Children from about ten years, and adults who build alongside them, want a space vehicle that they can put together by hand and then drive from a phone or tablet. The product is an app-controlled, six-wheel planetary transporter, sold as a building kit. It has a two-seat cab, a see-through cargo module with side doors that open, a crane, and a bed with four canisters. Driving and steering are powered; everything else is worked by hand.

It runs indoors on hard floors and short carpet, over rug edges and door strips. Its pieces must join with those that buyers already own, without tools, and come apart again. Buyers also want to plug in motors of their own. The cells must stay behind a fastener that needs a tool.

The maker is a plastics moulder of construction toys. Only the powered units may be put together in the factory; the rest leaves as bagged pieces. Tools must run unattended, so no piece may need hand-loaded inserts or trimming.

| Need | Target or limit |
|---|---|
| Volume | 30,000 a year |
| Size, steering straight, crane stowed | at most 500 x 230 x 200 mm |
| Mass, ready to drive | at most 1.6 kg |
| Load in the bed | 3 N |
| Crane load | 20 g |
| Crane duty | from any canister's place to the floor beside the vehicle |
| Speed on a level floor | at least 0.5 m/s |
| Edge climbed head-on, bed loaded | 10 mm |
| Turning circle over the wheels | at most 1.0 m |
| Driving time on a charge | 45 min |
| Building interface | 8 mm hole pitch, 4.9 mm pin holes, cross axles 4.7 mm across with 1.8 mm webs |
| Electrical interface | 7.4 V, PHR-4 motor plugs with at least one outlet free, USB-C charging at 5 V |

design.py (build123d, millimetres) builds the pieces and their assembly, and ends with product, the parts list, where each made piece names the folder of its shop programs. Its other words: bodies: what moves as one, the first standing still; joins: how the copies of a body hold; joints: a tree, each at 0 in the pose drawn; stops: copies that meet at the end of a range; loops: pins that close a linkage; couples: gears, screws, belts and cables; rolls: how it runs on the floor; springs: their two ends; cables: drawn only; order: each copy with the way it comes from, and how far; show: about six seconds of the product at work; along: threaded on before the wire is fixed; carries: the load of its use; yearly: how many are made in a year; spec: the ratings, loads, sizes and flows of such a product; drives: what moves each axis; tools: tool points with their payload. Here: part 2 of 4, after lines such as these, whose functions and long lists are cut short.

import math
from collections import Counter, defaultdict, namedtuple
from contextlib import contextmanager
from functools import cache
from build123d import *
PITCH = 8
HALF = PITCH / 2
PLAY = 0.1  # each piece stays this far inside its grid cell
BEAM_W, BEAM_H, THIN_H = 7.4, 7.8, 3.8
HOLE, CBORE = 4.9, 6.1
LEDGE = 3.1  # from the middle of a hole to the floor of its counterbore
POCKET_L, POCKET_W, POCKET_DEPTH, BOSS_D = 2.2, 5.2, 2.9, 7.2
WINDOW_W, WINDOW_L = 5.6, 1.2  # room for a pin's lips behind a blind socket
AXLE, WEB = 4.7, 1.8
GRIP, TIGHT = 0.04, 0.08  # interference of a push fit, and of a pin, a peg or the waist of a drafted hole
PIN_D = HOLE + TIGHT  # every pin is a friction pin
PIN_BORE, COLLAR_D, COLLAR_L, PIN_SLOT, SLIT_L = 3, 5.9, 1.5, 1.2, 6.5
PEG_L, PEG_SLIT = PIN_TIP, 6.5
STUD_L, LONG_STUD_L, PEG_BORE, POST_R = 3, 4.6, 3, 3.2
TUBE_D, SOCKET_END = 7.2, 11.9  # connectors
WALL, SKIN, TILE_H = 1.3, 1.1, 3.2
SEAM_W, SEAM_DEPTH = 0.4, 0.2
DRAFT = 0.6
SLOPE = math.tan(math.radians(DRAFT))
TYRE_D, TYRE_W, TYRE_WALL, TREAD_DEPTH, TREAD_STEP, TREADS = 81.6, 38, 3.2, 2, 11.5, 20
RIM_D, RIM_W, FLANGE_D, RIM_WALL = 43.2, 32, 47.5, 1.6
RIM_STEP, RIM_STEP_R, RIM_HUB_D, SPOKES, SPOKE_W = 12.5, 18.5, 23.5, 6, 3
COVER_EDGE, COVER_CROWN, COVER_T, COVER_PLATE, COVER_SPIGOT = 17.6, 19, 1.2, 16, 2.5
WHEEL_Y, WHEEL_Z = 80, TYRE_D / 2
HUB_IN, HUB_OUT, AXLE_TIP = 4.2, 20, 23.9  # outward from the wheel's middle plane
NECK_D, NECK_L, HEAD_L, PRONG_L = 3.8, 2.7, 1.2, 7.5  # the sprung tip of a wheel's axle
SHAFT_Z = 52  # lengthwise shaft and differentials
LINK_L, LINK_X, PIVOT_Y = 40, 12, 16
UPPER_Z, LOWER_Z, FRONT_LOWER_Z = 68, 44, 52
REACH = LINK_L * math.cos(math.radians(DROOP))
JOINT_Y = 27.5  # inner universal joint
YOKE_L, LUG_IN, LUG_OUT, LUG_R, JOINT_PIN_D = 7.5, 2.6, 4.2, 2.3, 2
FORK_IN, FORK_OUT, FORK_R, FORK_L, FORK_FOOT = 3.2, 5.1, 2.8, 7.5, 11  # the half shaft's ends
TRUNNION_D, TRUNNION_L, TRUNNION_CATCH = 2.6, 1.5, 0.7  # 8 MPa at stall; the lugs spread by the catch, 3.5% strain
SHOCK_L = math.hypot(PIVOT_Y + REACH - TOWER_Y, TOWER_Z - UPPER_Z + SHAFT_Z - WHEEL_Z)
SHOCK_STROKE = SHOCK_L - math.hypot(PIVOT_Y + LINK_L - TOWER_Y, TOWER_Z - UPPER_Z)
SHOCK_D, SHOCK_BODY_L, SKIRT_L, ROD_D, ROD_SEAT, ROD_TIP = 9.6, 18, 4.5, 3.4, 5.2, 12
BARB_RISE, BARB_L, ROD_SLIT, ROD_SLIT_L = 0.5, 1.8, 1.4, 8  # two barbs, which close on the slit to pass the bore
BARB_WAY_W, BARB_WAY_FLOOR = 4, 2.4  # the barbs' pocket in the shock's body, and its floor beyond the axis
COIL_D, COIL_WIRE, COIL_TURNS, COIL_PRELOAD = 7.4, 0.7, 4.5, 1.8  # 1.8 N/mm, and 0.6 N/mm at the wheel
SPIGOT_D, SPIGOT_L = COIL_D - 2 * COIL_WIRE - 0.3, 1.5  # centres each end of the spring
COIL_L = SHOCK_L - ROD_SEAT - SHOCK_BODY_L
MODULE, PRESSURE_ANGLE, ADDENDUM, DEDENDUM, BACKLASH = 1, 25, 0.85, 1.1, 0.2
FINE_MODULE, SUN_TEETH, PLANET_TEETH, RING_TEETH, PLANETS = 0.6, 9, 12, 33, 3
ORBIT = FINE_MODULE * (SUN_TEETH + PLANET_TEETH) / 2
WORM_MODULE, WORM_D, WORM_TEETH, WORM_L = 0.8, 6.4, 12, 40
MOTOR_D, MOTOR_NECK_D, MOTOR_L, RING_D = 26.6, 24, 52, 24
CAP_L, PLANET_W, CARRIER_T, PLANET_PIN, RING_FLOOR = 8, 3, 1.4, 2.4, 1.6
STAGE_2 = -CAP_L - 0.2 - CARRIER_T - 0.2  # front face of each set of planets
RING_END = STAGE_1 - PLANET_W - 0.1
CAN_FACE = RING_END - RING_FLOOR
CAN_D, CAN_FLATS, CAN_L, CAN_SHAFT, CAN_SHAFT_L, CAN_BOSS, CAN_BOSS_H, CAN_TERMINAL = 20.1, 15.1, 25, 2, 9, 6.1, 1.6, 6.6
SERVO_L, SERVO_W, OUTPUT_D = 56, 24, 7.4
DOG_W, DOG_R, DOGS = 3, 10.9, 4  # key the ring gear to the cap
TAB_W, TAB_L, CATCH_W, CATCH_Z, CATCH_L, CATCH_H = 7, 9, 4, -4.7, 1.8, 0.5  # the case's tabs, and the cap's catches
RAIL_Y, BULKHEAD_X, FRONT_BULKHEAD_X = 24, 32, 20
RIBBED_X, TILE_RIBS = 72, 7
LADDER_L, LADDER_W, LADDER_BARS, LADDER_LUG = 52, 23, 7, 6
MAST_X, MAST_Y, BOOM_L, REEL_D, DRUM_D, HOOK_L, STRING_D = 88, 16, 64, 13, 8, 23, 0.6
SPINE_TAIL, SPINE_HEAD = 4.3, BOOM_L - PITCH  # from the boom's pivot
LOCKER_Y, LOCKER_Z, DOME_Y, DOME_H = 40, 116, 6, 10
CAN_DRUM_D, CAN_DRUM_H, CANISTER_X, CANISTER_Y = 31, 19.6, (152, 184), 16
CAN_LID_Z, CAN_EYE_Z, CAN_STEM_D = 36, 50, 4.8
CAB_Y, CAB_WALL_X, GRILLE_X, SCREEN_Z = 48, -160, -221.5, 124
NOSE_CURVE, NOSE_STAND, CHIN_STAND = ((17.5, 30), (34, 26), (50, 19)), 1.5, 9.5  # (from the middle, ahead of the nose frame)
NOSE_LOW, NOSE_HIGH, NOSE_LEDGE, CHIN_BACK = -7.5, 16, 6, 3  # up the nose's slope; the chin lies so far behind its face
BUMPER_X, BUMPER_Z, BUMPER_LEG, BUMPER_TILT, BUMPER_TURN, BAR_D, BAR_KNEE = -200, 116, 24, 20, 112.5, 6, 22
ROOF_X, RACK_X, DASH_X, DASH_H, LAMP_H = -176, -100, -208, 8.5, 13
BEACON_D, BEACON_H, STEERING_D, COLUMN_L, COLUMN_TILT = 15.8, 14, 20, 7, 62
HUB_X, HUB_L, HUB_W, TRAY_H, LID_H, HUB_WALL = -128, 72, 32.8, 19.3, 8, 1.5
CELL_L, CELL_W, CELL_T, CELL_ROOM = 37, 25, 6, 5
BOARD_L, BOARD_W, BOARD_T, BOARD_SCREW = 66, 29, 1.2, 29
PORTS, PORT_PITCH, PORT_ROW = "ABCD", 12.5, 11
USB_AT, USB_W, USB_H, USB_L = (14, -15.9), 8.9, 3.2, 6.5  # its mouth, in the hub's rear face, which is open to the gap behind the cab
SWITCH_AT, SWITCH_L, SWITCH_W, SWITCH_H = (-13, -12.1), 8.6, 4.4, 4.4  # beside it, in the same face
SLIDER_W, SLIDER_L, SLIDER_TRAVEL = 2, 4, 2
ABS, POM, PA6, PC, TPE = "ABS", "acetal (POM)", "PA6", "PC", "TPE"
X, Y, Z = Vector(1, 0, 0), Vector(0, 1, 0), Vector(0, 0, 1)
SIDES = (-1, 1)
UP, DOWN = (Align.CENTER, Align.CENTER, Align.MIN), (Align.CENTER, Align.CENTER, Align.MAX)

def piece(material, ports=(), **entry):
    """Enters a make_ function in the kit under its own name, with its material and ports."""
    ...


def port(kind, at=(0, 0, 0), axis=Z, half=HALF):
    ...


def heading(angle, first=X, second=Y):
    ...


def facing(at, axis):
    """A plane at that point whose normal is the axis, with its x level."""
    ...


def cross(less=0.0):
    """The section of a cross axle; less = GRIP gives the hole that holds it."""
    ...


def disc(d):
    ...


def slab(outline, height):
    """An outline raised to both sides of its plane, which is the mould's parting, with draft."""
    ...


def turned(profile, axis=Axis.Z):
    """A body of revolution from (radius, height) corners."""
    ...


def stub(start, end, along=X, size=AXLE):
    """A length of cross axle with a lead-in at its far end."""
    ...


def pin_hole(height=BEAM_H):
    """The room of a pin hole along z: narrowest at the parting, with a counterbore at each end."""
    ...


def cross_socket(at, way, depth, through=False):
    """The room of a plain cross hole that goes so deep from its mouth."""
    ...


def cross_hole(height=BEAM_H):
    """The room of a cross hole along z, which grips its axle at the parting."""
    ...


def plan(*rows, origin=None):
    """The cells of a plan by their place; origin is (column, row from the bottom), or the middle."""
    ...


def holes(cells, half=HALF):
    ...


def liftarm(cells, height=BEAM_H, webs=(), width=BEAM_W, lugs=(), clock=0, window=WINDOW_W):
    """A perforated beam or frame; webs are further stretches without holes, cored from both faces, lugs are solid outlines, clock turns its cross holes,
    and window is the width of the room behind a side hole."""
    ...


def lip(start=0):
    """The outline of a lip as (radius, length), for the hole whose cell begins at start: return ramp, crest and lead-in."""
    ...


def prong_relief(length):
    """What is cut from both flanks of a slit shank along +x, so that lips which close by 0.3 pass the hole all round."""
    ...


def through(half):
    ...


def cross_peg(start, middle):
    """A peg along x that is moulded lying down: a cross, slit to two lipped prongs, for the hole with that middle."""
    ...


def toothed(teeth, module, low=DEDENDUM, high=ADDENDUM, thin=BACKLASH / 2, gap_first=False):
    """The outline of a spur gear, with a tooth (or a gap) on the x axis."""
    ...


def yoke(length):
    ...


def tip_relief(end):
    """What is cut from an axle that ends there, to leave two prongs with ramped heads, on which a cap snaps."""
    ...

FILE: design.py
INNER_YOKE_L, OUTER_YOKE_L = JOINT_Y - 3.4, WHEEL_Y + AXLE_TIP - JOINT_Y - REACH


@piece(POM, [port("axle", X * (INNER_YOKE_L - HALF), X)])
def make_inner_yoke():
    return yoke(INNER_YOKE_L)


@piece(POM, [port("axle", X * (OUTER_YOKE_L - 12), X, 12)])
def make_outer_yoke():
    with BuildPart() as shaft:
        add(yoke(OUTER_YOKE_L))
        add(tip_relief(OUTER_YOKE_L), mode=Mode.SUBTRACT)
    return shaft.part


@piece(POM)
def make_half_shaft():
    """A fork at each end; a ramped groove inside each lug leads the spider's trunnion to its eye."""
    eye_r, floor, mouth = TRUNNION_D / 2 + PLAY, FORK_IN + TRUNNION_L - TRUNNION_CATCH, FORK_IN + TRUNNION_L - PLAY
    groove = [(0, floor), (-eye_r, floor), (-FORK_R, mouth), (-FORK_R - 1, mouth)]
    with BuildPart() as fork:
        with BuildSketch(Plane.XZ):
            Circle(FORK_R)
            Rectangle(FORK_FOOT, 2 * FORK_R, align=(Align.MIN, Align.CENTER))
            Circle(eye_r, mode=Mode.SUBTRACT)
        extrude(amount=PITCH, both=True)
        add(turned([(0, -HALF), (FORK_OUT, -HALF), (FORK_OUT, FORK_L + 1), (AXLE / 2 + PLAY, FORK_FOOT), (0, FORK_FOOT)], Axis.X), mode=Mode.INTERSECT)
        Box(2 * FORK_L, 2 * FORK_IN, PITCH, mode=Mode.SUBTRACT)
        with BuildSketch():
            Polygon(*groove, *[(x, -y) for x, y in reversed(groove)], align=None)
        extrude(amount=eye_r - PLAY / 2, both=True, mode=Mode.SUBTRACT)
        add(stub(FORK_FOOT - 1, LINK_L / 2 + 1))
    with BuildPart() as shaft:
        with Locations(X * (-LINK_L / 2)):
            add(fork.part)
        split(bisect_by=Plane.YZ, keep=Keep.BOTTOM)
        mirror(about=Plane.YZ)
    return shaft.part


@piece(PA6)
def make_spider():
    """Trunnions along x, which snap into the half shaft's eyes, and a hole along z for the yoke's pin."""
    r, tip = TRUNNION_D / 2, FORK_IN + TRUNNION_L
    with BuildPart() as block:
        Box(2 * (FORK_IN - PLAY), 4, 2 * (LUG_IN - PLAY))
        chamfer(block.edges().filter_by(Axis.Y), 0.7)
        add(turned([(0, -tip), (r - 0.2, -tip), (r, 0.2 - tip), (r, tip - 0.2), (r - 0.2, tip), (0, tip)], Axis.X))
        Cylinder((JOINT_PIN_D - TIGHT) / 2, PITCH, mode=Mode.SUBTRACT)
    return block.part


@piece("steel", bought="grooved pin 2 x 8, ISO 8742", grams=0.2)
def make_joint_pin():
    with BuildPart() as pin:
        Cylinder(JOINT_PIN_D / 2, PITCH, align=UP)  # the grooves in its middle third bite into the spider, and are drawn plain
        chamfer(pin.edges().filter_by(GeomType.CIRCLE), 0.2)
    return pin.part


# ---- Suspension ----
BEARING_IN, BEARING_OUT = JOINT_Y - PIVOT_Y + YOKE_L + 0.2, WHEEL_Y + HUB_IN - 0.2 - PIVOT_Y - REACH


def upright(lower):
    """x outward from the link axles, y up from the wheel's axis; the upper eye is a fork for the shock."""
    top, back, arm = UPPER_Z - SHAFT_Z, BEARING_IN + 1.8, 3.6
    width = 2 * LINK_X - BEAM_H - 0.4
    corners = [(6.5, top), (back, 7), (back, -PITCH), *([(0, lower)] if lower else [(7, -PITCH), (0, 0)])]
    with BuildPart() as body:
        with BuildSketch() as bow:
            for a, b in zip(corners, corners[1:]):
                SlotCenterPoint(((a[0] + b[0]) / 2, (a[1] + b[1]) / 2), b, arm)
        add(slab(bow.sketch, 6))
        with BuildSketch() as fork:
            with Locations((2.3, top)):
                SlotOverall(12, BEAM_W)
        add([slab(fork.sketch, width), slab(Pos(0, lower) * disc(BEAM_W), width)])
        extrude(facing(X * BEARING_IN, X) * disc(8.2), amount=BEARING_OUT - BEARING_IN)
        with Locations((0, top, 0)):
            Box(9.4, PITCH + 2, PITCH + 0.2, mode=Mode.SUBTRACT)
        with Locations((0, top), (0, lower)):
            Cylinder(HOLE / 2, width + 1, mode=Mode.SUBTRACT)
        extrude(facing(X * (BEARING_IN - 1), X) * disc(HOLE), amount=20, mode=Mode.SUBTRACT)
    return body.part


@piece(PA6)
def make_upright():
    return upright(LOWER_Z - SHAFT_Z)


@piece(PA6)
def make_front_upright():
    return upright(FRONT_LOWER_Z - SHAFT_Z)


def eye():
    with BuildPart() as ring:
        add(slab(disc(BEAM_W), BEAM_H))
        add(turned([(0, -HALF), (HOLE / 2 + HALF * SLOPE, -HALF), (HOLE / 2, 0), (HOLE / 2 + HALF * SLOPE, HALF), (0, HALF)]), mode=Mode.SUBTRACT)
    return ring.part


SHOCK_WINDOW = (ROD_TIP - SHOCK_STROKE, ROD_TIP + BARB_L)


@piece(ABS)
def make_shock_body():
    """From the upper eye along x; a skirt covers the spring's end, and the rod's barbs run in a pocket from the underside, whose ends are the stops."""
    skirt, hem = COIL_D / 2 + 1.5 * PLAY, SHOCK_BODY_L + SKIRT_L
    with BuildPart() as body:
        add(turned([(0, 2.8), (2.2, 2.8), (SHOCK_D / 2, 5.2), (SHOCK_D / 2, hem), (skirt + PLAY / 2, hem), (skirt, SHOCK_BODY_L),
                    (SPIGOT_D / 2, SHOCK_BODY_L), (SPIGOT_D / 2 - PLAY, SHOCK_BODY_L + SPIGOT_L), (0, SHOCK_BODY_L + SPIGOT_L)], Axis.X))
        add(eye())
        extrude(facing(X * SHOCK_WINDOW[1], X) * disc(ROD_D + 0.2), amount=SHOCK_BODY_L, mode=Mode.SUBTRACT)
        with BuildSketch(Plane.YZ.offset(SHOCK_WINDOW[0])), Locations((BARB_WAY_FLOOR, 0)):
            Trapezoid(BARB_WAY_W, SHOCK_D, 90 + DRAFT, rotation=90, align=(Align.CENTER, Align.MIN))
        extrude(amount=SHOCK_WINDOW[1] - SHOCK_WINDOW[0], mode=Mode.SUBTRACT)
    return body.part


@piece(POM)
def make_shock_rod():
    """From the lower eye along x: spring seat, stem, and a slit tip with a crescent barb on each prong."""
    tip = SHOCK_L - ROD_TIP
    barb = turned([(0, tip - BARB_L), (ROD_D / 2, tip - BARB_L), (ROD_D / 2, tip - BARB_L + 0.4), (ROD_D / 2 - BARB_RISE - 0.2, tip), (0, tip)], Axis.X)
    with BuildPart() as rod:
        with Locations(Y * BARB_RISE, -Y * BARB_RISE):
            add(barb)
        add(turned([(0, 2.8), (2.2, 2.8), (BEAM_W / 2, ROD_SEAT - 1), (BEAM_W / 2, ROD_SEAT), (SPIGOT_D / 2, ROD_SEAT), (SPIGOT_D / 2 - PLAY, ROD_SEAT + SPIGOT_L),
                    (ROD_D / 2, ROD_SEAT + SPIGOT_L), (ROD_D / 2, tip - 0.3), (ROD_D / 2 - 0.3, tip), (0, tip)], Axis.X))
        add(eye())
        with BuildSketch(), Locations((tip, 0)):
            SlotOverall(2 * ROD_SLIT_L, ROD_SLIT)
        extrude(amount=ROD_D, both=True, mode=Mode.SUBTRACT)
    return rod.part


@piece("spring steel")
def make_shock_spring():
    with BuildPart() as coil:
        Cylinder(COIL_D / 2, COIL_L, align=UP)
        Cylinder(COIL_D / 2 - COIL_WIRE, COIL_L, align=UP, mode=Mode.SUBTRACT)
    return coil.part


# ---- Wheels ----
BEAD = RIM_W / 2 - 1.5
BEAD_STRETCH = 0.5  # the tyre's beads are moulded this much under the rim's radius, and grip it


def carcass(inset):
    """The tyre's body of revolution, so far inside its outer face."""
    r, w = TYRE_D / 2 - inset, TYRE_W / 2 - 0.4 - inset
    shoulder = (33 - 0.4 * inset, w)
    with BuildPart() as body:
        with BuildSketch(Plane.XZ):
            with BuildLine():
                Polyline((r, 0), (0, 0), (0, w), shoulder)
                Spline(shoulder, (38.8 - 0.9 * inset, 11 - 0.4 * inset), (r, 0), tangents=((0.8, -0.6), (0, -1)))
            make_face()
            mirror(about=Plane.XZ)
        revolve(axis=Axis.Z)
    return body.part


@piece(TPE)
def make_tyre():
    """A hollow balloon tyre; the tread's pockets open to the shoulders, in two staggered rows, and its blocks step down once."""
    seat, flange, side = RIM_D / 2 - BEAD_STRETCH, FLANGE_D / 2 + 0.4, TYRE_W / 2
    with BuildPart() as pockets:
        for s in SIDES:
            with BuildSketch(Plane.XY.offset(s * 2.5)):
                with PolarLocations(TYRE_D / 2 - 2, TREADS, start_angle=s * 90 / TREADS):
                    Rectangle(12, 6)
            extrude(amount=s * side, taper=-1)
        add(carcass(TREAD_DEPTH), mode=Mode.SUBTRACT)
    with BuildPart() as steps:
        for s in SIDES:
            add(turned([(33.6, s * TREAD_STEP), (TYRE_D, s * TREAD_STEP), (TYRE_D, s * side), (33.6, s * side)]))
        add(carcass(TREAD_DEPTH / 2), mode=Mode.SUBTRACT)
    with BuildPart() as tyre:
        add(carcass(0))
        add(steps.part, mode=Mode.SUBTRACT)
        add(pockets.part, mode=Mode.SUBTRACT)
        add(carcass(TYRE_WALL), mode=Mode.SUBTRACT)
        bead = [(seat, BEAD - TYRE_WALL), (flange + 1.2, BEAD - TYRE_WALL), (flange + 3.6, side - 2), (flange, side - 2), (flange, BEAD), (seat, BEAD)]
        for s in SIDES:
            add(turned([(r, s * z) for r, z in bead]))
            add(turned([(0, s * BEAD), (flange, s * BEAD), (flange + 1, s * side), (0, s * side)]), mode=Mode.SUBTRACT)
    return tyre.part


RIM_WEB, RIM_MOUTH = HUB_IN + THIN_H / 2, RIM_D / 2 - RIM_WALL + 0.3


def rim_bore(z):
    """The radius of the rim's tapered mouth, in which the cover sits."""
    return RIM_MOUTH - (RIM_W / 2 - z) * 2 * SLOPE


@piece(ABS, [port("cross", Z * (HUB_IN + HALF))])
def make_rim():
    """Along z, outward: a stepped barrel between flanges, on six spokes round a hub with pin holes."""
    r, w, flange = RIM_D / 2, RIM_W / 2, FLANGE_D / 2
    with BuildSketch() as web:
        Circle(RIM_HUB_D / 2)
        with PolarLocations(RIM_HUB_D / 2 - 1, SPOKES):
            Rectangle(RIM_STEP_R - RIM_HUB_D / 2 + 2, SPOKE_W, align=(Align.MIN, Align.CENTER))
    with BuildPart() as rim:
        add(turned([(RIM_STEP_R - 0.1, RIM_WEB), (RIM_STEP_R, HUB_IN), (r - RIM_WALL, HUB_IN), (RIM_MOUTH, -w), (flange, -w), (flange, -BEAD), (r, -BEAD), (r, BEAD),
                    (flange, BEAD), (flange, w), (RIM_MOUTH, w), (rim_bore(RIM_STEP), RIM_STEP), (RIM_STEP_R, RIM_STEP)]))
        with Locations((0, 0, RIM_WEB)):
            add(slab(web.sketch, THIN_H))
            Cone(BEAM_W / 2 + 0.2, BEAM_W / 2, BEAM_H - THIN_H / 2, align=UP)
            with PolarLocations(PITCH, SPOKES):
                add(pin_hole(THIN_H), mode=Mode.SUBTRACT)
        add(cross_socket(Z * HUB_IN, -Z, PITCH), mode=Mode.SUBTRACT)
    return rim.part


@piece(PC)
def make_wheel_cover():
    """A shallow dome with a square plate for the cap; its spigot is pressed into the rim's mouth."""
    w, edge, foot, flat = RIM_W / 2, FLANGE_D / 2, RIM_W / 2 - COVER_SPIGOT, COVER_PLATE / 2
    inside = rim_bore(foot) - COVER_T
    with BuildPart() as cover:
        with BuildSketch(Plane.XZ):
            with BuildLine():
                TangentArc((flat, COVER_CROWN), (edge, COVER_EDGE), tangent=(1, 0))
                Polyline((edge, COVER_EDGE), (edge, w), *[(rim_bore(z) + GRIP / 2, z) for z in (w, foot + 0.4)], (rim_bore(foot) - 0.3, foot), (inside, foot), (inside - 0.1, COVER_EDGE - 0.5))
                TangentArc((flat, COVER_CROWN - COVER_T), (inside - 0.1, COVER_EDGE - 0.5), tangent=(1, 0))
                Polyline((flat, COVER_CROWN - COVER_T), (0, COVER_CROWN - COVER_T), (0, COVER_CROWN), (flat, COVER_CROWN))
            make_face()
        revolve(axis=Axis.Z)
        with BuildSketch(Plane.XY.offset(HUB_OUT)):
            RectangleRounded(COVER_PLATE, COVER_PLATE, 0.5)
        extrude(amount=COVER_CROWN - COVER_T / 2 - HUB_OUT)
        Cylinder(HOLE / 2 + PLAY, HUB_OUT, align=UP, mode=Mode.SUBTRACT)
    return cover.part


def dish(d):
    """A dished disc with a hub."""
    h = THIN_H / 2
    return turned([(0, -h), (3.6, -h), (3.7, h - 1.4), (d / 2 - 1.4, h - 1.4), (d / 2 - 1.3, -h), (d / 2, -h), (d / 2 - 0.05, h - 0.5), (d / 2 - 0.5, h), (0, h)])


def round_plate(d):
    with BuildPart() as plate:
        add(dish(d))
        add(cross_socket(Z * THIN_H / 2, Z, THIN_H, through=True), mode=Mode.SUBTRACT)
    return plate.part


def retainer(blank):
    """A disc with a throat for an axle's prongs, and a recess in which their heads lie flush."""
    h, seat, throat = THIN_H / 2, THIN_H / 2 - HEAD_L - PLAY, (NECK_D + PLAY) / 2
    with BuildPart() as cap:
        add(blank)
        add(turned([(0, -h), (throat + 0.3, -h), (throat, 0.5 - h), (throat, seat), (HOLE / 2, seat), (HOLE / 2, h), (0, h)]), mode=Mode.SUBTRACT)
    return cap.part


@piece(PC)
def make_wheel_cap():
    return retainer(dish(15.8))


@piece(ABS)
def make_axle_collar():
    return retainer(slab(disc(BEAM_W), THIN_H))


COLLAR_Y = PIVOT_Y + REACH + BEARING_IN - 0.2 - THIN_H / 2  # inside the front wheel's bearing
FRONT_AXLE_L = WHEEL_Y + AXLE_TIP - COLLAR_Y + THIN_H / 2


@piece(POM, [port("axle", axis=X, half=FRONT_AXLE_L / 2)])
def make_front_wheel_axle():
    with BuildPart() as shaft:
        add(stub(0, FRONT_AXLE_L / 2))
        add(tip_relief(FRONT_AXLE_L / 2), mode=Mode.SUBTRACT)
        mirror(about=Plane.YZ)
    return shaft.part


@piece(ABS, [port("cross", half=2)])
def make_round_plate():
    return round_plate(15.8)


# ---- Gearmotor: a can motor and two planetary stages in one ring gear ----
def can_outline(more):
    with BuildSketch() as outline:
        Circle(CAN_D / 2 + more)
        Rectangle(CAN_D + PITCH, CAN_FLATS + 2 * more, mode=Mode.INTERSECT)
    return outline.sketch


CAN_MOTOR = "small brushed DC motor 130, 7.4 V, 8300 rpm, stall 0.012 N m at 1.5 A, with knurled shaft, PTC and 100 nF suppression capacitor"
CASE_MOUTH, LEAD_AT = -2, 4.8
GROMMET_HOLE, GROMMET_WALL, GROMMET_BORE, GROMMET_D, GROMMET_FLANGE = 4, 1, 2.5, 6.5, 1.2
GROMMET_Z = WALL - GROMMET_WALL - MOTOR_L  # the floor of its recess


def case_bore(z):
    """The radius of the case's tapered seat, which centres ring gear and cap."""
    return RING_D / 2 + (z - CASE_MOUTH) * 1.2 * SLOPE


@piece("steel", bought=CAN_MOTOR, grams=16.6)
def make_can_motor():
    with BuildPart() as motor:
        extrude(can_outline(0), amount=5 - CAN_L)
        fillet(motor.faces().sort_by(Axis.Z)[-1].edges(), 0.9)
        extrude(can_outline(-0.5), amount=-CAN_L)  # end cap
        Cylinder(CAN_BOSS / 2, CAN_BOSS_H, align=UP)
        Cylinder(CAN_SHAFT / 2 + 0.02, 2 * CAN_BOSS_H + 2, mode=Mode.SUBTRACT)
        with Locations((0, 0, -CAN_L)):
            Cylinder(CAN_BOSS / 2, 1.5, align=DOWN)  # rear bearing
            with GridLocations(2 * CAN_TERMINAL, 0, 2, 1):
                Box(0.4, 2, 3, align=DOWN)  # terminals
    return motor.part


@piece("steel", bought=CAN_MOTOR, grams=0.3)
def make_can_motor_shaft():
    with BuildPart() as shaft:
        with Locations((0, 0, -CAN_BOSS_H - 0.9)):
            Cylinder(CAN_SHAFT / 2, CAN_SHAFT_L + CAN_BOSS_H + 0.9, align=UP)
        chamfer(shaft.edges().group_by(Axis.Z)[-1], 0.2)
    return shaft.part


@piece("rubber", bought="rubber grommet for a 4 mm hole, 4 x 2.5, 1 mm panel", grams=0.1)
def make_grommet():
    """The motor's lead is knotted behind it."""
    flange, neck, bore_r, far = GROMMET_D / 2, GROMMET_HOLE / 2, GROMMET_BORE / 2, -GROMMET_WALL - GROMMET_FLANGE
    return turned([(bore_r, GROMMET_FLANGE), (flange, GROMMET_FLANGE), (flange, 0), (neck, 0), (neck, -GROMMET_WALL), (flange, -GROMMET_WALL), (flange, far), (bore_r, far)])


def tab_openings():
    """The slits beside one of the case's tabs, and its window, as seen along x."""
    with BuildSketch() as openings:
        with Locations((0, CASE_MOUTH - TAB_L / 2 + 0.5)), GridLocations(TAB_W + PIN_SLOT, 0, 2, 1):
            Rectangle(PIN_SLOT, TAB_L + 1)
        with Locations((0, CATCH_Z - CATCH_L / 2)):
            Rectangle(CATCH_W + 0.3, CATCH_L + 0.3)
    return openings.sketch


@piece(ABS)
def make_motor_case():
    """A stepped cup: the ring gear sits in its mouth, two tabs snap over the cap, and ribs hold the can by its flats."""
    r, neck = MOTOR_D / 2, MOTOR_NECK_D / 2
    with BuildPart() as case:
        add(turned([(0, -MOTOR_L), (neck - 0.3, -MOTOR_L), (neck, CAN_FACE - 4), (r - 0.25, CAN_FACE - 1.3), (r + 0.05, CASE_MOUTH), (RING_D / 2 + 0.3, CASE_MOUTH),
                    *[(case_bore(z), z) for z in (CASE_MOUTH - 0.4, CAN_FACE)], (neck - 1.2, CAN_FACE), (neck - 1.55, WALL - MOTOR_L), (0, WALL - MOTOR_L)]))
        for s in SIDES:
            with BuildSketch(Plane.XY.offset(1 - MOTOR_L)):
                with Locations((0, s * (CAN_FLATS / 2 + 2 - GRIP / 2))):
                    Rectangle(1.7, 4)
            extrude(amount=MOTOR_L + CAN_FACE - 4, taper=DRAFT)
        with Locations((0, 0, 1 - MOTOR_L)):
            Cone(1.6, 1.4, MOTOR_L + CAN_FACE - CAN_L - 2.5, align=UP)  # pad behind the can's bearing
        with Locations((-LEAD_AT, -LEAD_AT, GROMMET_Z)):
            Cylinder(GROMMET_HOLE / 2, WALL, align=UP, mode=Mode.SUBTRACT)
            Cylinder(GROMMET_D / 2 + 0.2, WALL, align=DOWN, mode=Mode.SUBTRACT)
        extrude(Plane.YZ * tab_openings(), amount=MOTOR_D, both=True, mode=Mode.SUBTRACT)
    return case.part


@piece(POM)
def make_ring_gear():
    """Inner teeth for both stages, on a floor that centres the can's boss; notches in its collar take the cap's dogs."""
    top = STAGE_2
    with BuildPart() as ring:
        add(turned([(CAN_BOSS / 2 + 0.05, CAN_FACE), *[(case_bore(z) + GRIP / 2, z) for z in (CAN_FACE, top)], (RING_D / 2 - 0.2, -CAP_L),
                    (RING_D / 2 - 1.2, -CAP_L), (RING_D / 2 - 1.3, top), (CAN_BOSS / 2 + 0.05, top)]))
        extrude(Pos(0, 0, RING_END) * toothed(RING_TEETH, FINE_MODULE, ADDENDUM - 0.1, DEDENDUM, -BACKLASH / 2), amount=PITCH + 1, mode=Mode.SUBTRACT)
        with BuildSketch(Plane.XY.offset(top)), PolarLocations(DOG_R, DOGS, start_angle=45):
            Rectangle(HALF, DOG_W + 2 * PLAY)
        extrude(amount=HALF, taper=-2, mode=Mode.SUBTRACT)
    return ring.part


MOTOR_HOLES = [port("hole", (s * PITCH, 0, -HALF)) for s in SIDES]


@piece(ABS, MOTOR_HOLES)
def make_motor_cap():
    """Closes the case, bears the output, and passes the ring gear's torque to four pin holes on the 8 mm grid."""
    with BuildPart() as cap:
        add(turned([(OUTPUT_D / 2 + PLAY + HALF * SLOPE, -CAP_L), (RING_D / 2 - 0.4, -CAP_L), *[(case_bore(z) + GRIP / 2, z) for z in (0.5 - CAP_L, CASE_MOUTH)], (MOTOR_D / 2, CASE_MOUTH),
                    (MOTOR_D / 2, -0.6), (MOTOR_D / 2 - 0.5, -PLAY), (OUTPUT_D / 2 + PLAY + HALF * SLOPE, -PLAY), (OUTPUT_D / 2 + PLAY, -HALF)]))
        with PolarLocations(PITCH, 4):
            with Locations((0, 0, -HALF)):
                add(pin_hole(), mode=Mode.SUBTRACT)
        with PolarLocations(PITCH + 0.3, 4, start_angle=45):
            with Locations((0, 0, -CAP_L)):
                Cone(2, 1.8, CAP_L - 1.8, align=UP, mode=Mode.SUBTRACT)
        with Locations((0, 0, -CAP_L)), PolarLocations(DOG_R, DOGS, start_angle=45):
            Box(1, DOG_W, -STAGE_2 - CAP_L - 0.2, align=DOWN)
        with BuildSketch(Plane.XZ):
            root = RING_D / 2 - 0.4
            Polygon((root, CATCH_Z), (root, CATCH_Z - CATCH_L), (root + 0.3, CATCH_Z - CATCH_L), (RING_D / 2 + CATCH_H, CATCH_Z - 0.5), (RING_D / 2 + CATCH_H, CATCH_Z), align=None)
            mirror(about=Plane.YZ)
        extrude(amount=CATCH_W / 2, both=True)
    return cap.part


def carrier_plate():
    """A disc on z = 0 with the planets' pins hanging under it."""
    with BuildPart() as plate:
        Cylinder(ORBIT + 2.2, CARRIER_T, align=UP)
        with PolarLocations(ORBIT, PLANETS):
            Cylinder(PLANET_PIN / 2, PLANET_W, align=DOWN)
    return plate.part


@piece(PA6)
def make_first_carrier():
    with BuildPart() as carrier:
        add(carrier_plate())
        extrude(Pos(0, 0, CARRIER_T) * toothed(SUN_TEETH, FINE_MODULE, gap_first=True), amount=PLANET_W + 0.2)
        Cylinder(CAN_SHAFT / 2 + PLAY, 12, mode=Mode.SUBTRACT)
    return carrier.part


@piece(PA6, [port("cross", Z * (CARRIER_T + HALF + 0.2))])
def make_output_carrier():
    with BuildPart() as carrier:
        add(carrier_plate())
        Cylinder(OUTPUT_D / 2, CARRIER_T + CAP_L, align=UP)
        add(cross_socket(Z * (CARRIER_T + CAP_L), Z, CAP_L), mode=Mode.SUBTRACT)
    return carrier.part


@piece(POM)
def make_planet():
    with BuildPart() as wheel:
        extrude(toothed(PLANET_TEETH, FINE_MODULE), amount=PLANET_W)
        Cylinder(PLANET_PIN / 2 + PLAY, PITCH, mode=Mode.SUBTRACT)
    return wheel.part


@piece(PA6)
def make_sun():
    with BuildPart() as wheel:
        extrude(toothed(SUN_TEETH, FINE_MODULE), amount=PLANET_W)
        Cylinder((CAN_SHAFT - TIGHT) / 2, PITCH, mode=Mode.SUBTRACT)
    return wheel.part


SERVO = "building-block servo motor, 7.4 V, 90 degrees each way, 0.25 N m at 0.7 A, with potentiometer and overload clutch"


@piece("ABS case", MOTOR_HOLES, bought=SERVO, grams=38)
def make_servo():
    with BuildPart() as case:
        with BuildSketch(Plane.XY.offset(-PLAY)):
            RectangleRounded(SERVO_W, SERVO_W, HALF)
        extrude(amount=-38)
        with Locations((0, 0, -PLAY)):
            Cylinder(SERVO_W / 2 - 0.2, SERVO_L, align=DOWN)
        Cylinder(OUTPUT_D / 2 + PLAY, 2 * CAP_L + 4, mode=Mode.SUBTRACT)
        with GridLocations(2 * PITCH, 0, 2, 1):
            Cylinder(HOLE / 2, 2 * PITCH, mode=Mode.SUBTRACT)
            Cylinder(CBORE / 2, 2 * (HALF - LEDGE), mode=Mode.SUBTRACT)
            with Locations((0, 0, -HALF - LEDGE)):
                Cylinder(CBORE / 2, WINDOW_L, align=DOWN, mode=Mode.SUBTRACT)
    return case.part


@piece(POM, [port("cross", Z * -HALF)], bought=SERVO, grams=1)
def make_servo_output():
    with BuildPart() as output:
        with Locations((0, 0, -PLAY)):
            Cylinder(OUTPUT_D / 2, CAP_L + 1.8, align=DOWN)
        extrude(cross(GRIP), amount=-PITCH, mode=Mode.SUBTRACT)
    return output.part


# ---- Covers: thin shells that stand on their rim at z = 0 and snap in by hollow pegs, or push on by studs ----
SLIVER = 15  # mm3: a smaller room between a boss and a corner stays solid


def taper_at(depth):
    """The radius of a drafted pin hole, so deep under the face of its cell."""
    return HOLE / 2 + (HALF - depth) * SLOPE


def peg_slit():
    with BuildPart() as room:
        with BuildSketch(Plane.XY.offset(-PEG_L)):
            Rectangle(PITCH, PIN_SLOT + 0.2)
        extrude(amount=PEG_SLIT, taper=DRAFT)
    return room.part


def peg(reach=PEG_L, stand=0):
    """A slit peg with a pin's lips under z = 0, on a post of that length; a shorter one is a plain stud."""
    if reach == PEG_L:
        outline = [*reversed(lip()), (PIN_D / 2, 0)]
    else:
        outline = [(taper_at(reach) - 0.3, reach), *[(taper_at(depth) + TIGHT / 2, depth) for depth in (reach - 0.3, 0)]]
    shank = [(radius, -stand - depth) for radius, depth in ((0, reach), *outline)]
    with BuildPart() as body:
        add(turned([*shank, *[(POST_R - 0.2 - stand * SLOPE, -stand), (POST_R - 0.2, 0)] * (stand > 0), (0, 0)]))
        if reach == PEG_L:
            with Locations((0, 0, -stand)):
                add([peg_slit(), Rot(0, 90, 0) * prong_relief(PITCH)], mode=Mode.SUBTRACT)
    return body.part


def peg_bore(reach, height):
    return turned([(0, -reach - 1), (PEG_BORE / 2, -reach - 1), (PEG_BORE / 2 - (height + reach) * SLOPE, height), (0, height)])


def pegs(*places, reach=PEG_L, stand=0):
    kind, half = ("peg", HALF) if reach == PEG_L else ("stud", TILE_H / 2)
    return [port(kind, (*at, -stand - half), half=half) for at in places]


def sockets(*places, height=TILE_H):
    return [port("hole", (*at, height - TILE_H / 2), half=TILE_H / 2) for at in places]


def oblong(length, width, corner=0.4):
    with BuildSketch() as outline:
        RectangleRounded(length - 2 * PLAY, width - 2 * PLAY, corner)
    return outline.sketch


def cornered(*points, corner=0.6):
    with BuildSketch() as outline:
        Polygon(*points, align=None)
        if corner:
            fillet(outline.vertices(), corner)
    return outline.sketch


def arch(*points):
    """The side view of a curved top: the disc through three points (x, z)."""
    arc = Edge.make_three_point_arc(*points)
    return Pos(arc.arc_center) * Rot(0, 0, -90) * disc(2 * arc.radius)


def tapered(outline, height, roof, inset):
    """An outline raised with draft and cut to the roof's side view, so far inside both."""
    with BuildPart() as body:
        extrude(offset(outline, -inset, kind=Kind.INTERSECTION, mode=Mode.PRIVATE) if inset else outline, amount=height - inset, dir=Z)
        draft([f for f in body.faces() if abs(f.normal_at().Z) < 0.5], Plane.XY, DRAFT)
        if roof:
            side_view = offset(roof, -inset, kind=Kind.INTERSECTION, mode=Mode.PRIVATE) if inset else roof
            extrude(Plane.XZ * side_view, amount=8 * PITCH, both=True, mode=Mode.INTERSECT)
    return body.part


def grooves(outline, height, roof, seams):
    """The seams of a cover: shallow grooves in its outer faces, where these planes cut them."""
    with BuildPart() as room:
        for seam in seams:
            with Locations(seam):
                Box(20 * PITCH, 20 * PITCH, SEAM_W)
        add(Pos(0, 0, -1) * tapered(outline, height + 1, roof and Pos(0, 1) * roof, SEAM_DEPTH), mode=Mode.SUBTRACT)
    return room.part


def shell(outline, height, ports=(), roof=None, lining=None, seams=()):
    """A cover with a boss for each peg and socket; lining is the outline before its corners were rounded."""
    room = tapered(lining or outline, height, roof, WALL)
    with BuildPart() as hollow:
        add(room)
        for p in ports:
            foot = height - TILE_H if p.kind == "hole" else 0
            with Locations((p.at.X, p.at.Y, foot)):
                r = BOSS_D / 2 if p.kind == "hole" else POST_R
                Cone(r, r + height * SLOPE, height, align=UP, mode=Mode.SUBTRACT)
    with BuildPart() as cover:
        add(tapered(outline, height, roof, 0))
        if seams:
            add(grooves(lining or outline, height, roof, seams), mode=Mode.SUBTRACT)
        add([part for part in hollow.solids() if part.volume > SLIVER], mode=Mode.SUBTRACT)
        for p in ports:
            at = Pos(p.at.X, p.at.Y)
            if p.kind != "hole":
                reach, stand = PEG_L if p.kind == "peg" else STUD_L, -p.at.Z - p.half
                add(at * peg(reach, stand))
                ceiling = max(hit.Z for hit, _ in room.find_intersection_points(Axis(p.at, Z)))
                add(at * peg_bore(reach + stand, ceiling - 0.6 * bool(roof)), mode=Mode.SUBTRACT)
            else:
                add(at * turned([(0, height), (taper_at(0), height), (taper_at(TILE_H + 1), height - TILE_H - 1), (0, height - TILE_H - 1)]), mode=Mode.SUBTRACT)
    return cover.part


def other_hand(part):
    with BuildPart() as mirrored:
        add(mirror(part, Plane.XZ, mode=Mode.PRIVATE))
    return mirrored.part


def flipped(ports):
    return [p._replace(at=Vector(p.at.X, -p.at.Y, p.at.Z)) for p in ports]


ONE_PEG, ONE_STUD = pegs((0, 0)), pegs((0, 0), reach=STUD_L)


def button(height):
    """A round cap on one peg."""
    r = BEAM_H / 2
    with BuildPart() as cap:
        add(turned([(0, 0), (r, 0), (r - 0.05, height - 0.5), (r - 0.5, height), (0, height)]))
        add(peg())
        add(peg_bore(PEG_L, height - WALL), mode=Mode.SUBTRACT)
    return cap.part


@piece(ABS, ONE_PEG)
def make_round_tile():
    return button(TILE_H)


@piece(PC, ONE_PEG)
def make_tail_lamp():
    return button(HALF)


@piece(PC, ONE_PEG)
def make_beacon():
    with BuildPart() as lamp:
        add(shell(disc(BEACON_D), BEACON_H, ONE_PEG))
        fillet(lamp.faces().sort_by(Axis.Z)[-1].edges(), 1)
        with PolarLocations(BEACON_D / 2, 4, start_angle=45):
            Box(HALF, HALF, 3.6, mode=Mode.SUBTRACT)  # notches in the rim
        with Locations((BEACON_D / 2 - 0.3, 0, BEACON_H - 3)):
            Box(1.4, 3.6, 2.2)  # tab
    return lamp.part


@piece(ABS, ONE_STUD)
def make_dome():
    """A gas bottle's dome, with its valve on top."""
    r = BEACON_D / 2

    def bell(inset):
        with BuildPart() as body:
            with BuildSketch(Plane.XZ):
                Polygon((0, 0), (r - inset, 0), (r - inset - 0.2, DOME_H - inset), (0, DOME_H - inset), align=None)
                fillet(vertices().group_by(Axis.Y)[-1].sort_by(Axis.X)[-1], 6 - inset)
            revolve(axis=Axis.Z)
        return body.part

    with BuildPart() as dome:
        add(bell(0))
        add(bell(WALL), mode=Mode.SUBTRACT)
        Cone(POST_R, POST_R + DOME_H * SLOPE, DOME_H - 1, align=UP)
        with Locations((0, 0, DOME_H - 0.8)):
            Cylinder(3.4, 3.4, align=UP)
        add(peg(STUD_L))
        add(peg_bore(STUD_L, DOME_H + 1), mode=Mode.SUBTRACT)
    return dome.part


SHORT_TILE, CAP_TILE = pegs((-PITCH, 0), (PITCH, 0), reach=STUD_L), pegs((-2 * PITCH, 0), (2 * PITCH, 0))
LOCKER_LID = [*pegs((0, PITCH)), *sockets(*[(s * PITCH, y) for s in SIDES for y in (-PITCH, DOME_Y)])]


@piece(ABS, SHORT_TILE)
def make_locker_tile():
    return shell(oblong(4 * PITCH, PITCH), TILE_H, SHORT_TILE)


@piece(ABS, LOCKER_LID)
def make_locker_lid():
    return shell(oblong(4 * PITCH, 3 * PITCH), TILE_H, LOCKER_LID)


@piece(ABS, CAP_TILE)
def make_cap_tile():
    return shell(oblong(8 * PITCH, PITCH), TILE_H, CAP_TILE)


@piece(ABS, ONE_PEG)
def make_brow():
    return shell(oblong(3 * PITCH, PITCH), BEAM_H, ONE_PEG)


WING = pegs((-1.5 * PITCH, 0), (-HALF, 0))  # four cells long, falling away toward +x


@piece(ABS, WING[:1])
def make_brow_wing():
    return shell(oblong(4 * PITCH, PITCH), BEAM_H + 1, WING[:1], arch((-16, BEAM_H), (0, 6.5), (16, 2.4)))


DASH = pegs((-PITCH, 0), (PITCH, 0))


@piece(ABS, DASH)
def make_dash():
    """Two swept wings behind the screen bar; y is forward."""
    half = (10, -4), (34, -5.5), (43, -1), (43, 3.8), (35, 3.8), (29, 9)
    corners = *half, *[(-x, y) for x, y in reversed(half)]
    return shell(cornered(*corners, corner=1.5), DASH_H + 1, DASH, arch((-44, DASH_H - 1.5), (0, DASH_H), (44, DASH_H - 1.5)), cornered(*corners, corner=0), [Plane.YZ.offset(s * HALF) for s in SIDES])

HEADLAMP, LAMP_SEAM = pegs((-PITCH, 0)), -2


@piece(PC, HEADLAMP)
def make_left_headlamp():
    """Two lenses under one curved front, which flares upward and which seams divide into four panes; its ear lies behind the grille."""
    corners = (-7.8, -7.5), (3, -7.5), (10.5, -4), (15.5, 3.8), (-7.8, 3.8)
    outline, front = cornered(*corners), arch((-8, LAMP_H), (4, LAMP_H - 0.6), (16, LAMP_H - 3.5))
    with BuildPart() as lamp:
        with Locations((-PITCH, 0)):
            Cone(POST_R, POST_R + LAMP_H * SLOPE, LAMP_H, align=UP)
        add(tapered(cornered(*corners, corner=0), LAMP_H + 1, front, WALL / 2), mode=Mode.INTERSECT)
        add(shell(outline, LAMP_H + 1, (), front, cornered(*corners, corner=0), [Plane.YZ.offset(HALF), Plane.ZX.offset(LAMP_SEAM)]))
        with Locations((-0.5, -2, LAMP_H - 4.2), (7, 0, LAMP_H - 5)):
            Cone(1, 2, 3.2, align=UP)
        with Locations((-PITCH, 0)):
            Cylinder(POST_R - PLAY, TILE_H - 0.4, align=UP)
            add(peg())
            add(peg_bore(PEG_L, TILE_H - 0.4 - WALL), mode=Mode.SUBTRACT)
    return lamp.part


@piece(PC, HEADLAMP)
def make_right_headlamp():
    return other_hand(make_left_headlamp())


@piece(ABS, ONE_STUD)
def make_ribbed_tile():
    spacing = 2 * PITCH / TILE_RIBS
    with BuildPart() as tile:
        add(shell(oblong(2 * PITCH, PITCH), TILE_H - 1, ONE_STUD))
        with BuildSketch(Plane.XY.offset(TILE_H - 1)), GridLocations(spacing, 0, TILE_RIBS, 1):
            Rectangle(1.2, BEAM_W)
        extrude(amount=1, taper=8)
    return tile.part


@piece(ABS, ONE_PEG)
def make_mudguard():
    """A curved slope, which falls away toward +x."""
    with BuildSketch() as roof:
        Polygon((-12, -5), (23.5, -5), (23.5, BEAM_H), (-12, BEAM_H), align=None)
        fillet(roof.vertices().group_by(Axis.Y)[-1].sort_by(Axis.X)[-1], 9)
    return shell(Pos(9.5, 0) * oblong(27, PITCH, 1.5), PITCH, ONE_PEG, roof.sketch)


NOSE_CENTRE = pegs((0, 0), (PITCH, 0), stand=NOSE_STAND)  # x is up the slope
NOSE = pegs((3 * PITCH, 0), (4 * PITCH, PITCH), stand=NOSE_STAND)  # x is outward from the cab's middle, and y is up the slope
CHIN = pegs((3 * PITCH, -2 * PITCH), stand=CHIN_STAND)


def nose_front(less):
    return arch(*[(y, depth - less) for y, depth in NOSE_CURVE])


@piece(ABS, NOSE_CENTRE)
def make_nose_centre():
    """A flat panel, and over it a row of round connector backs under the bumper."""
    half, high = NOSE_CURVE[0][0], NOSE_CURVE[0][1] - NOSE_STAND
    low = high - 2.8
    roof = cornered((NOSE_LOW - 2, -5), (NOSE_HIGH + 2, -5), (NOSE_HIGH + 2, low), (NOSE_LEDGE + 0.3, low), (NOSE_LEDGE, high), (NOSE_LOW - 2, high), corner=0)
    with BuildPart() as block:
        add(shell(Pos((NOSE_LOW + NOSE_HIGH) / 2, 0) * oblong(NOSE_HIGH - NOSE_LOW, 2 * half), high + 1, NOSE_CENTRE, roof))
        with BuildSketch(Plane.YZ.offset(NOSE_LEDGE - 0.5)):
            with Locations((0, high - PLAY - BEAM_W / 2)), GridLocations(PITCH, 0, 4, 1):
                Circle(BEAM_W / 2)
            with Locations((0, low - 0.3)):
                Rectangle(2 * half, PITCH, align=(Align.CENTER, Align.MIN), mode=Mode.INTERSECT)
        extrude(amount=NOSE_HIGH - NOSE_LEDGE - 0.2)
    return block.part


@piece(ABS, NOSE)
def make_left_nose():
    inner, outer = NOSE_CURVE[0][0] + PLAY, NOSE_CURVE[-1][0]
    corners = (inner, NOSE_LOW), (outer + 1, NOSE_LOW), (outer + 1, NOSE_HIGH - 1), (inner, NOSE_HIGH)
    with BuildSketch() as roof:
        Polygon((0, -5), (outer + 0.2, -5), (outer - 0.4, 40), (0, 40), align=None)
        add(nose_front(NOSE_STAND), mode=Mode.INTERSECT)
        fillet(roof.vertices().sort_by_distance((outer, NOSE_CURVE[-1][1]))[0], 2.5)
    return shell(cornered(*corners), 32, NOSE, roof.sketch, cornered(*corners, corner=0))


@piece(ABS, flipped(NOSE))
def make_right_nose():
    return other_hand(make_left_nose())


@piece(ABS, CHIN)
def make_left_chin():
    corners = (11, NOSE_LOW - 0.3), (20.5, -25), (28, -20), (47, -20), (38, NOSE_LOW - 0.3)
    return shell(cornered(*corners, corner=1), 20, CHIN, nose_front(CHIN_STAND + CHIN_BACK), cornered(*corners, corner=0))


@piece(ABS, flipped(CHIN))
def make_right_chin():
    return other_hand(make_left_chin())


def inner_boss(first, last, top, depth):
    """A hollow oval boss that hangs from a cover's skin, and stands so far out of its open side."""
    middle = tuple((Vector(first) + Vector(last)) / 2)[:2]
    with BuildPart() as boss:
        with BuildSketch(Plane.XY.offset(top)):
            SlotCenterPoint(middle, last, WINDOW_W)
        extrude(amount=-top - depth, taper=DRAFT)
        with BuildSketch(Plane.XY.offset(-depth)):
            SlotCenterPoint(middle, last, WINDOW_W - 2 * WALL + 0.2)
        extrude(amount=top + depth, taper=DRAFT, mode=Mode.SUBTRACT)
    return boss.part


@piece(ABS, ONE_PEG)
def make_left_door_panel():
    corners, height = ((-12, -0.8), (2, -9.3), (19, 1.6), (22.3, 12), (18, 13.5)), 6.5
    with BuildPart() as door_panel:
        add(shell(cornered(*corners), height, ONE_PEG, lining=cornered(*corners, corner=0)))
        add(inner_boss((8, 1.7), (14, 5), height - WALL / 2, 6))
    return door_panel.part


@piece(ABS, ONE_PEG)
def make_right_door_panel():
    return other_hand(make_left_door_panel())


@piece(ABS, ONE_PEG)
def make_left_gusset():
    corners = (-9, -6), (11.5, -6), (11.5, 14), (-9, 2.5)
    return shell(cornered(*corners), BEAM_H, ONE_PEG, lining=cornered(*corners, corner=0))


@piece(ABS, ONE_PEG)
def make_right_gusset():
    return other_hand(make_left_gusset())


FAIRING = [port("axle", (HALF, 0, HALF), X)]
FAIRING_SEAM, FAIRING_HOLE, FAIRING_HOLE_D = -8, (-22, -7), 3.2


@piece(ABS, FAIRING)
def make_left_fairing():
    """The origin is at its rear edge, level with the stub that carries it."""
    corners = (-PLAY, -11.8), (-PLAY, 3.7), (-9, 3.7), (-39, -2), (-44.5, -8), (-42, -11.8)
    bow = arch((-48, 4.5), (-20, 7.2), (0, BEAM_H))
    with BuildPart() as fin:
        add(inner_boss((-31.5, -6.1), (-27.5, -6.1), BEAM_H, 3.5))
        extrude(Plane.XZ * Pos(0, -WALL / 2) * bow, amount=2 * PITCH, both=True, mode=Mode.INTERSECT)
        add(shell(cornered(*corners), BEAM_H + 1, roof=bow, lining=cornered(*corners, corner=0), seams=[Plane.YZ.offset(FAIRING_SEAM)]))
        with Locations(FAIRING_HOLE):
            Cylinder(FAIRING_HOLE_D / 2, 2 * PITCH, align=UP, mode=Mode.SUBTRACT)
        add(Pos(0, 0, HALF) * stub(-1, BEAM_H))
    return fin.part


@piece(ABS, FAIRING)
def make_right_fairing():
    return other_hand(make_left_fairing())


SILL_L, SILL_AT, SILL_STUDS = 92, 1, ((-4 * PITCH, 0), (4 * PITCH, 0))
SILL_BEARER, SILL = [*pegs((-FRONT_BULKHEAD_X, 0), (FRONT_BULKHEAD_X, 0)), *sockets(*SILL_STUDS)], pegs(*SILL_STUDS, reach=STUD_L)


@piece(ABS, SILL_BEARER)
def make_sill_bearer():
    return shell(Pos(SILL_AT, 0) * oblong(SILL_L - HALF, PITCH), TILE_H, SILL_BEARER)


@piece(ABS, SILL)
def make_sill():
    """A long tile that curves in at its rear tip."""
    end, height = SILL_AT + SILL_L / 2, PITCH - TILE_H
    with BuildSketch() as roof:
        with BuildLine():
            TangentArc((end - 2 * PITCH, height), (end + 2, 1.4), tangent=(1, 0))
            Polyline((end + 2, 1.4), (end + 2, -5), (-end - 2, -5), (-end - 2, height), (end - 2 * PITCH, height))
        make_face()
    return shell(Pos(SILL_AT, 0) * oblong(SILL_L, PITCH), height + 1, SILL, roof.sketch, seams=[Plane.YZ.offset(HALF)])


DECK_BLOCK = [*ONE_PEG, *sockets((-PITCH, 0), height=3 * PITCH)]
COWL = pegs((0, 0), (PITCH, 0))


@piece(ABS, DECK_BLOCK)
def make_deck_block():
    return shell(Pos(-PITCH, 0) * oblong(3 * PITCH, PITCH), 3 * PITCH, DECK_BLOCK, cornered((-20, -5), (10, -5), (10, 30), (-10.2, 30), corner=0), seams=[Plane.YZ.offset(-HALF)])


@piece(ABS, COWL)
def make_cowl():
    with BuildSketch() as roof:
        Polygon((-25, -5), (21.5, -5), (19.5, 9.5), (-25, 16.6), align=None)
        fillet(roof.vertices().sort_by(Axis.Y)[2], 7)
    return shell(oblong(5 * PITCH, PITCH), 2 * PITCH, COWL, roof.sketch)


@piece(ABS, ONE_STUD)
def make_deck_lid():
    corners = (-3.9, -3.4), (40, -3.4), (54, -1.9), (54, 1.9), (40, 3.4), (-3.9, 3.4)
    return shell(cornered(*corners), 2.8, ONE_STUD, lining=cornered(*corners, corner=0))


MIRROR_HOLE_Z, GLASS_STUDS = 4.5, ((-PITCH, 0), (PITCH, 0))
MIRROR = [*[port("hole", (*at, TILE_H / 2), half=TILE_H / 2) for at in GLASS_STUDS], port("hole", Z * MIRROR_HOLE_Z, Y)]


@piece(ABS, MIRROR)
def make_mirror():
    """A bowed housing with two cups for the glass, and a hole across its middle for the stalk."""
    outline, bow = oblong(4 * PITCH, PITCH), arch((-16, 2.6), (0, 8.5), (16, 2.6))
    with BuildPart() as housing:
        with BuildSketch():
            Rectangle(2 * PITCH + BOSS_D, PITCH)
        extrude(amount=PITCH + 1, taper=-DRAFT)
        add(tapered(outline, 10, bow, WALL / 2), mode=Mode.INTERSECT)
        add(shell(outline, 10, roof=bow))
        with Locations(*GLASS_STUDS):
            add(turned([(0, 0), (taper_at(0), 0), (taper_at(HALF), HALF), (0, HALF)]), mode=Mode.SUBTRACT)
        extrude(facing((0, WALL - BEAM_H / 2, MIRROR_HOLE_Z), Y) * disc(HOLE), amount=PITCH, mode=Mode.SUBTRACT)
    return housing.part


@piece(PC, pegs(*GLASS_STUDS, reach=STUD_L))
def make_mirror_glass():
    return shell(oblong(4 * PITCH, PITCH), 2.4, pegs(*GLASS_STUDS, reach=STUD_L))


@piece(ABS, pegs((0, 0), stand=COLUMN_L))
def make_steering_wheel():
    with BuildPart() as wheel:
        Torus(STEERING_D / 2 - 1.2, 1.2)
        with PolarLocations(STEERING_D / 4 + 0.3, 3):
            Box(STEERING_D / 2 - 3, 2, 1.6)
        Cylinder(POST_R, 1.2, align=UP)
        add(peg(stand=COLUMN_L))
        add(peg_bore(PEG_L + COLUMN_L, -0.2), mode=Mode.SUBTRACT)
    return wheel.part


# ---- Rails, grilles and the hoist's fittings ----
GRILLE_POST = plan("+", "+", "+")
GRILLE_PEG = DASH_X - GRILLE_X


@piece(ABS, [*holes(GRILLE_POST), port("peg", X * GRILLE_PEG, X)])
def make_grille_post():
    with BuildPart() as post:
        add(cross_peg(3, GRILLE_PEG))
        add(liftarm(GRILLE_POST))
    return post.part


BAR_WAYS = {s: heading(s * (BUMPER_TURN - 180)) for s in SIDES}  # from each corner of the bumper to its bar
BAR_RINGS = 14.5, 16.5  # from the corner
BAR_CORNERS = {s: Vector(BUMPER_LEG, s * CAB_Y) for s in SIDES}


@piece(ABS, [port("axle", BAR_CORNERS[s] + BAR_WAYS[s] * PITCH, BAR_WAYS[s]) for s in SIDES])
def make_bumper_bar():
    """A bowed tube, grooved from below, with two rings and a cross stub at each end; x is forward from the bumper's pins."""
    def along(s, length):
        return BAR_CORNERS[s] + BAR_WAYS[s] * length

    ring = turned([(BAR_D / 2 - 0.4, -0.3), (BAR_D / 2 + PLAY, -0.5), (BAR_D / 2 + PLAY, 0.5), (BAR_D / 2 - 0.4, 0.3)])
    with BuildLine() as path:
        FilletPolyline(along(-1, 12), along(-1, BAR_KNEE), along(1, BAR_KNEE), along(1, 12), radius=3 * PITCH)
    with BuildLine() as groove:
        FilletPolyline(along(-1, 15), along(-1, BAR_KNEE), along(1, BAR_KNEE), along(1, 15), radius=3 * PITCH)
    with BuildPart() as bar:
        sweep(facing(along(-1, 12), BAR_WAYS[-1]) * disc(BAR_D), path.line)
        with BuildSketch():
            SlotArc(Wire(groove.edges()), 2)
        extrude(amount=BAR_D, dir=-Z, mode=Mode.SUBTRACT)
        for s in SIDES:
            add(Pos(along(s, 12)) * stub(-1, BEAM_H, -BAR_WAYS[s]))
            for length in BAR_RINGS:
                add(facing(along(s, length), BAR_WAYS[s]) * ring, mode=Mode.SUBTRACT)
    return bar.part


@piece(ABS, [port("cross", Y * s * LADDER_LUG, Y * s, HALF / 2) for s in SIDES])
def make_ladder():
    """The doors' grille: seven bars in a frame, and two lugs for the upright axle at the origin."""
    bar, start = 2.6, 6
    spacing = (LADDER_L - bar) / (LADDER_BARS - 1)
    with BuildPart() as grille:
        with BuildSketch(), Locations((start + LADDER_L / 2, 0)):
            RectangleRounded(LADDER_L, LADDER_W, 1.5)
            with GridLocations(spacing, 0, LADDER_BARS - 1, 1):
                RectangleRounded(spacing - bar, LADDER_W - 2 * bar, 0.4, mode=Mode.SUBTRACT)
        extrude(amount=1.4, both=True)
        fillet([e for f in grille.faces().filter_by(Plane.XY) for e in f.edges()], 0.9)
        for s in SIDES:
            lug = facing(Y * s * LADDER_LUG, Y)
            extrude(lug * disc(6.8), amount=THIN_H / 2, both=True)
            with Locations((start - 1, s * LADDER_LUG)):
                Box(start - 1, THIN_H - 0.4, 2.6)
            extrude(lug * cross(GRIP), amount=HALF / 2, both=True, mode=Mode.SUBTRACT)
    return grille.part


@piece(ABS, [port("cross")])
def make_drum():
    """Half a canister: a ribbed barrel with a flange and a bead at each end, on a web with a hub."""
    r, h = CAN_DRUM_D / 2, CAN_DRUM_H / 2
    barrel = r - 1.7
    half = [(barrel - 1.4, 0.7), (barrel - 1.25, h - 2.4), (barrel - 0.1, h - 1.2), (barrel, h), (r, h), (r, h - 1.3), (barrel + 0.3, h - 1.4), (barrel, h - 3.6), (r - 0.2, h - 3.7), (r - 0.2, h - 4.7), (barrel, h - 4.9)]
    with BuildPart() as drum:
        add(turned([(0, 0.7), *half, *[(x, -z) for x, z in reversed(half)], (0, -0.7)]))
        with PolarLocations(barrel + 0.4, 4):
            Box(1.6, 1.2, 2 * h - 9)
        add(slab(disc(BEAM_W), BEAM_H))
        add(cross_hole(), mode=Mode.SUBTRACT)
    return drum.part


@piece(ABS, [port("cross", half=2)])
def make_canister_lid():
    return round_plate(CAN_DRUM_D - 6.6)


@piece(POM, [port("axle", X * (CAN_EYE_Z / 2 + 3), X, 2 * PITCH)])
def make_lifting_eye():
    """A counterbored ring thin enough for the hook, on a collar, a stem and the axle that holds its canister together."""
    shoulder = CAN_EYE_Z - CAN_LID_Z - THIN_H / 2 - PLAY
    with BuildPart() as spine:
        with BuildSketch():
            Circle(BEAM_H / 2)
            Rectangle(HALF + 1, CBORE, align=(Align.MIN, Align.CENTER))
        extrude(amount=THIN_H / 2, both=True)
        add(turned([(0, HALF), (CBORE / 2 + PLAY, HALF), (CBORE / 2 + PLAY, HALF + 1.2), (CAN_STEM_D / 2, HALF + 1.2), (CAN_STEM_D / 2, shoulder), (0, shoulder)], Axis.X))
        add(stub(shoulder - 1, shoulder + 4 * PITCH))
        add(pin_hole(THIN_H), mode=Mode.SUBTRACT)
    return spine.part


@piece(POM, [port("axle", Y * s * PITCH, Y) for s in SIDES])
def make_jib_spine():
    """A cross rod along x that slides in the boom's nose, with a stub for each jib at the origin and a sprung tip for its stop collar."""
    length = SPINE_HEAD - SPINE_TAIL
    with BuildPart() as spine:
        add([stub(0, length), *[stub(0, SOCKET_END, Y * s) for s in SIDES]])
        add(tip_relief(length), mode=Mode.SUBTRACT)
    return spine.part


@piece(ABS, through(HALF))
def make_reel():
    half = [(BEAM_W / 2, BEAM_H / 2), (REEL_D / 2, BEAM_H / 2 - 0.1), (REEL_D / 2, 2.8), (DRUM_D / 2, 2.4)]
    with BuildPart() as reel:
        add(turned([(0, BEAM_H / 2), *half, *[(r, -x) for r, x in reversed(half)], (0, -BEAM_H / 2)], Axis.X))
        add(cross_socket(X * BEAM_H / 2, X, BEAM_H, through=True), mode=Mode.SUBTRACT)
    return reel.part


@piece(ABS)
def make_hook():
    """Hangs from the origin along -y: a ball with the string's eye, a swivel block and the bill."""
    with BuildPart() as hook:
        with BuildSketch():
            with Locations((0, -10)):
                Rectangle(2.6, 11)
            SlotArc(CenterArc((0, 5 - HOOK_L), 3.7, 90, 265, mode=Mode.PRIVATE), 2.6)
        extrude(amount=1.5, both=True)
        with Locations((0, -3)):
            Sphere(3, rotation=(0, 0, 90))
        add(Pos(0, -10.5) * slab(disc(6.4), 5.6))
        with Locations((0, -3), (0, -10.5)):
            Cylinder(1.1, PITCH, mode=Mode.SUBTRACT)
    return hook.part


@piece(POM, [port("cross", X * s * (WORM_L / 2 - HALF), X * s) for s in SIDES])
def make_worm():
    """One right-hand start along x, between two sockets."""
    lead, root, tip = math.pi * WORM_MODULE, WORM_D / 2 - DEDENDUM * WORM_MODULE, WORM_D / 2 + ADDENDUM * WORM_MODULE
    gap = lambda r: lead / 4 + BACKLASH + (r - WORM_D / 2) * math.tan(math.radians(PRESSURE_ANGLE))
    end, neck = WORM_L / 2 - PLAY, root - 0.2
    with BuildPart() as turn:
        with BuildSketch(Plane.XZ):
            Polygon((root, -gap(root)), (tip + 0.1, -gap(tip + 0.1)), (tip + 0.1, gap(tip + 0.1)), (root, gap(root)), align=None)
        sweep(path=Helix(lead, lead, WORM_D / 2, mode=Mode.PRIVATE), is_frenet=True)
    half = [(TUBE_D / 2, end), (TUBE_D / 2, end - PITCH - 0.8), (neck, end - PITCH - 1.6), (neck, 6.4), (tip, 4.8)]
    with BuildPart() as upright_worm:
        add(turned([(0, end), *half, *[(r, -z) for r, z in reversed(half)], (0, -end)]).rotate(Axis.Z, 90))
        for k in range(-4, 4):
            add(Pos(0, 0, k * lead) * turn.part, mode=Mode.SUBTRACT)
        add([cross_socket(Z * s * end, Z * s, PITCH - PLAY) for s in SIDES], mode=Mode.SUBTRACT)
    with BuildPart() as worm:
        add(Plane.YZ * upright_worm.part)
    return worm.part


# ---- Control hub: a tray with the cells, and the board clamped under the lid ----
BOARD_Z = HUB_WALL + 2 * CELL_T + CELL_ROOM  # its underside, with room for the pack to swell clear of the sockets' pins
BOARD_TOP = BOARD_Z + BOARD_T
HUB_PEGS = [(s * x, y) for s in SIDES for x, y in ((2 * PITCH, -PITCH), (PITCH, PITCH))]
PORT_AT = {name: ((k - (len(PORTS) - 1) / 2) * PORT_PITCH, PORT_ROW) for k, name in enumerate(PORTS)}
SCREW_D, SCREW_L, WELL_FLOOR = 2.2, 9.5, 1.2


def hub_wall(height):
    """A drafted box, open at z = 0 and closed at that height."""
    with BuildPart() as box:
        add(tapered(oblong(HUB_L, HUB_W, 3), height, None, 0))
        add(tapered(oblong(HUB_L, HUB_W, 3), height, None, HUB_WALL), mode=Mode.SUBTRACT)
    return box.part


@piece(ABS, pegs(*HUB_PEGS))
def make_hub_tray():
    with BuildPart() as tray:
        add(Pos(0, 0, TRAY_H) * hub_wall(TRAY_H).rotate(Axis.X, 180))
        with Locations((0, 0, 1)), GridLocations(2 * BOARD_SCREW, 0, 2, 1):
            Cone(2.6, 2.4, BOARD_Z - 1, align=UP)
            with Locations((0, 0, 1)):
                Cone(0.8, 0.4 * SCREW_D + 0.05, BOARD_Z - 2, align=UP, mode=Mode.SUBTRACT)
        with BuildSketch(Plane.XY.offset(1)), GridLocations(CELL_L + 2.2, 0, 2, 1):
            Rectangle(1.4, 2 * PITCH)
        extrude(amount=BOARD_Z - 1, taper=DRAFT)  # ribs that hold the cells and bear the board
        for at in HUB_PEGS:
            add(Pos(at) * peg())
            add(Pos(at) * peg_bore(PEG_L, 0), mode=Mode.SUBTRACT)
    return tray.part


NOTCHES = [(USB_AT[0], USB_W + 0.6, USB_H + 0.3), (SWITCH_AT[0], SLIDER_W + SLIDER_TRAVEL + 0.8, (SWITCH_H + SLIDER_W) / 2 + 0.3)]  # (x, width, height over the board)
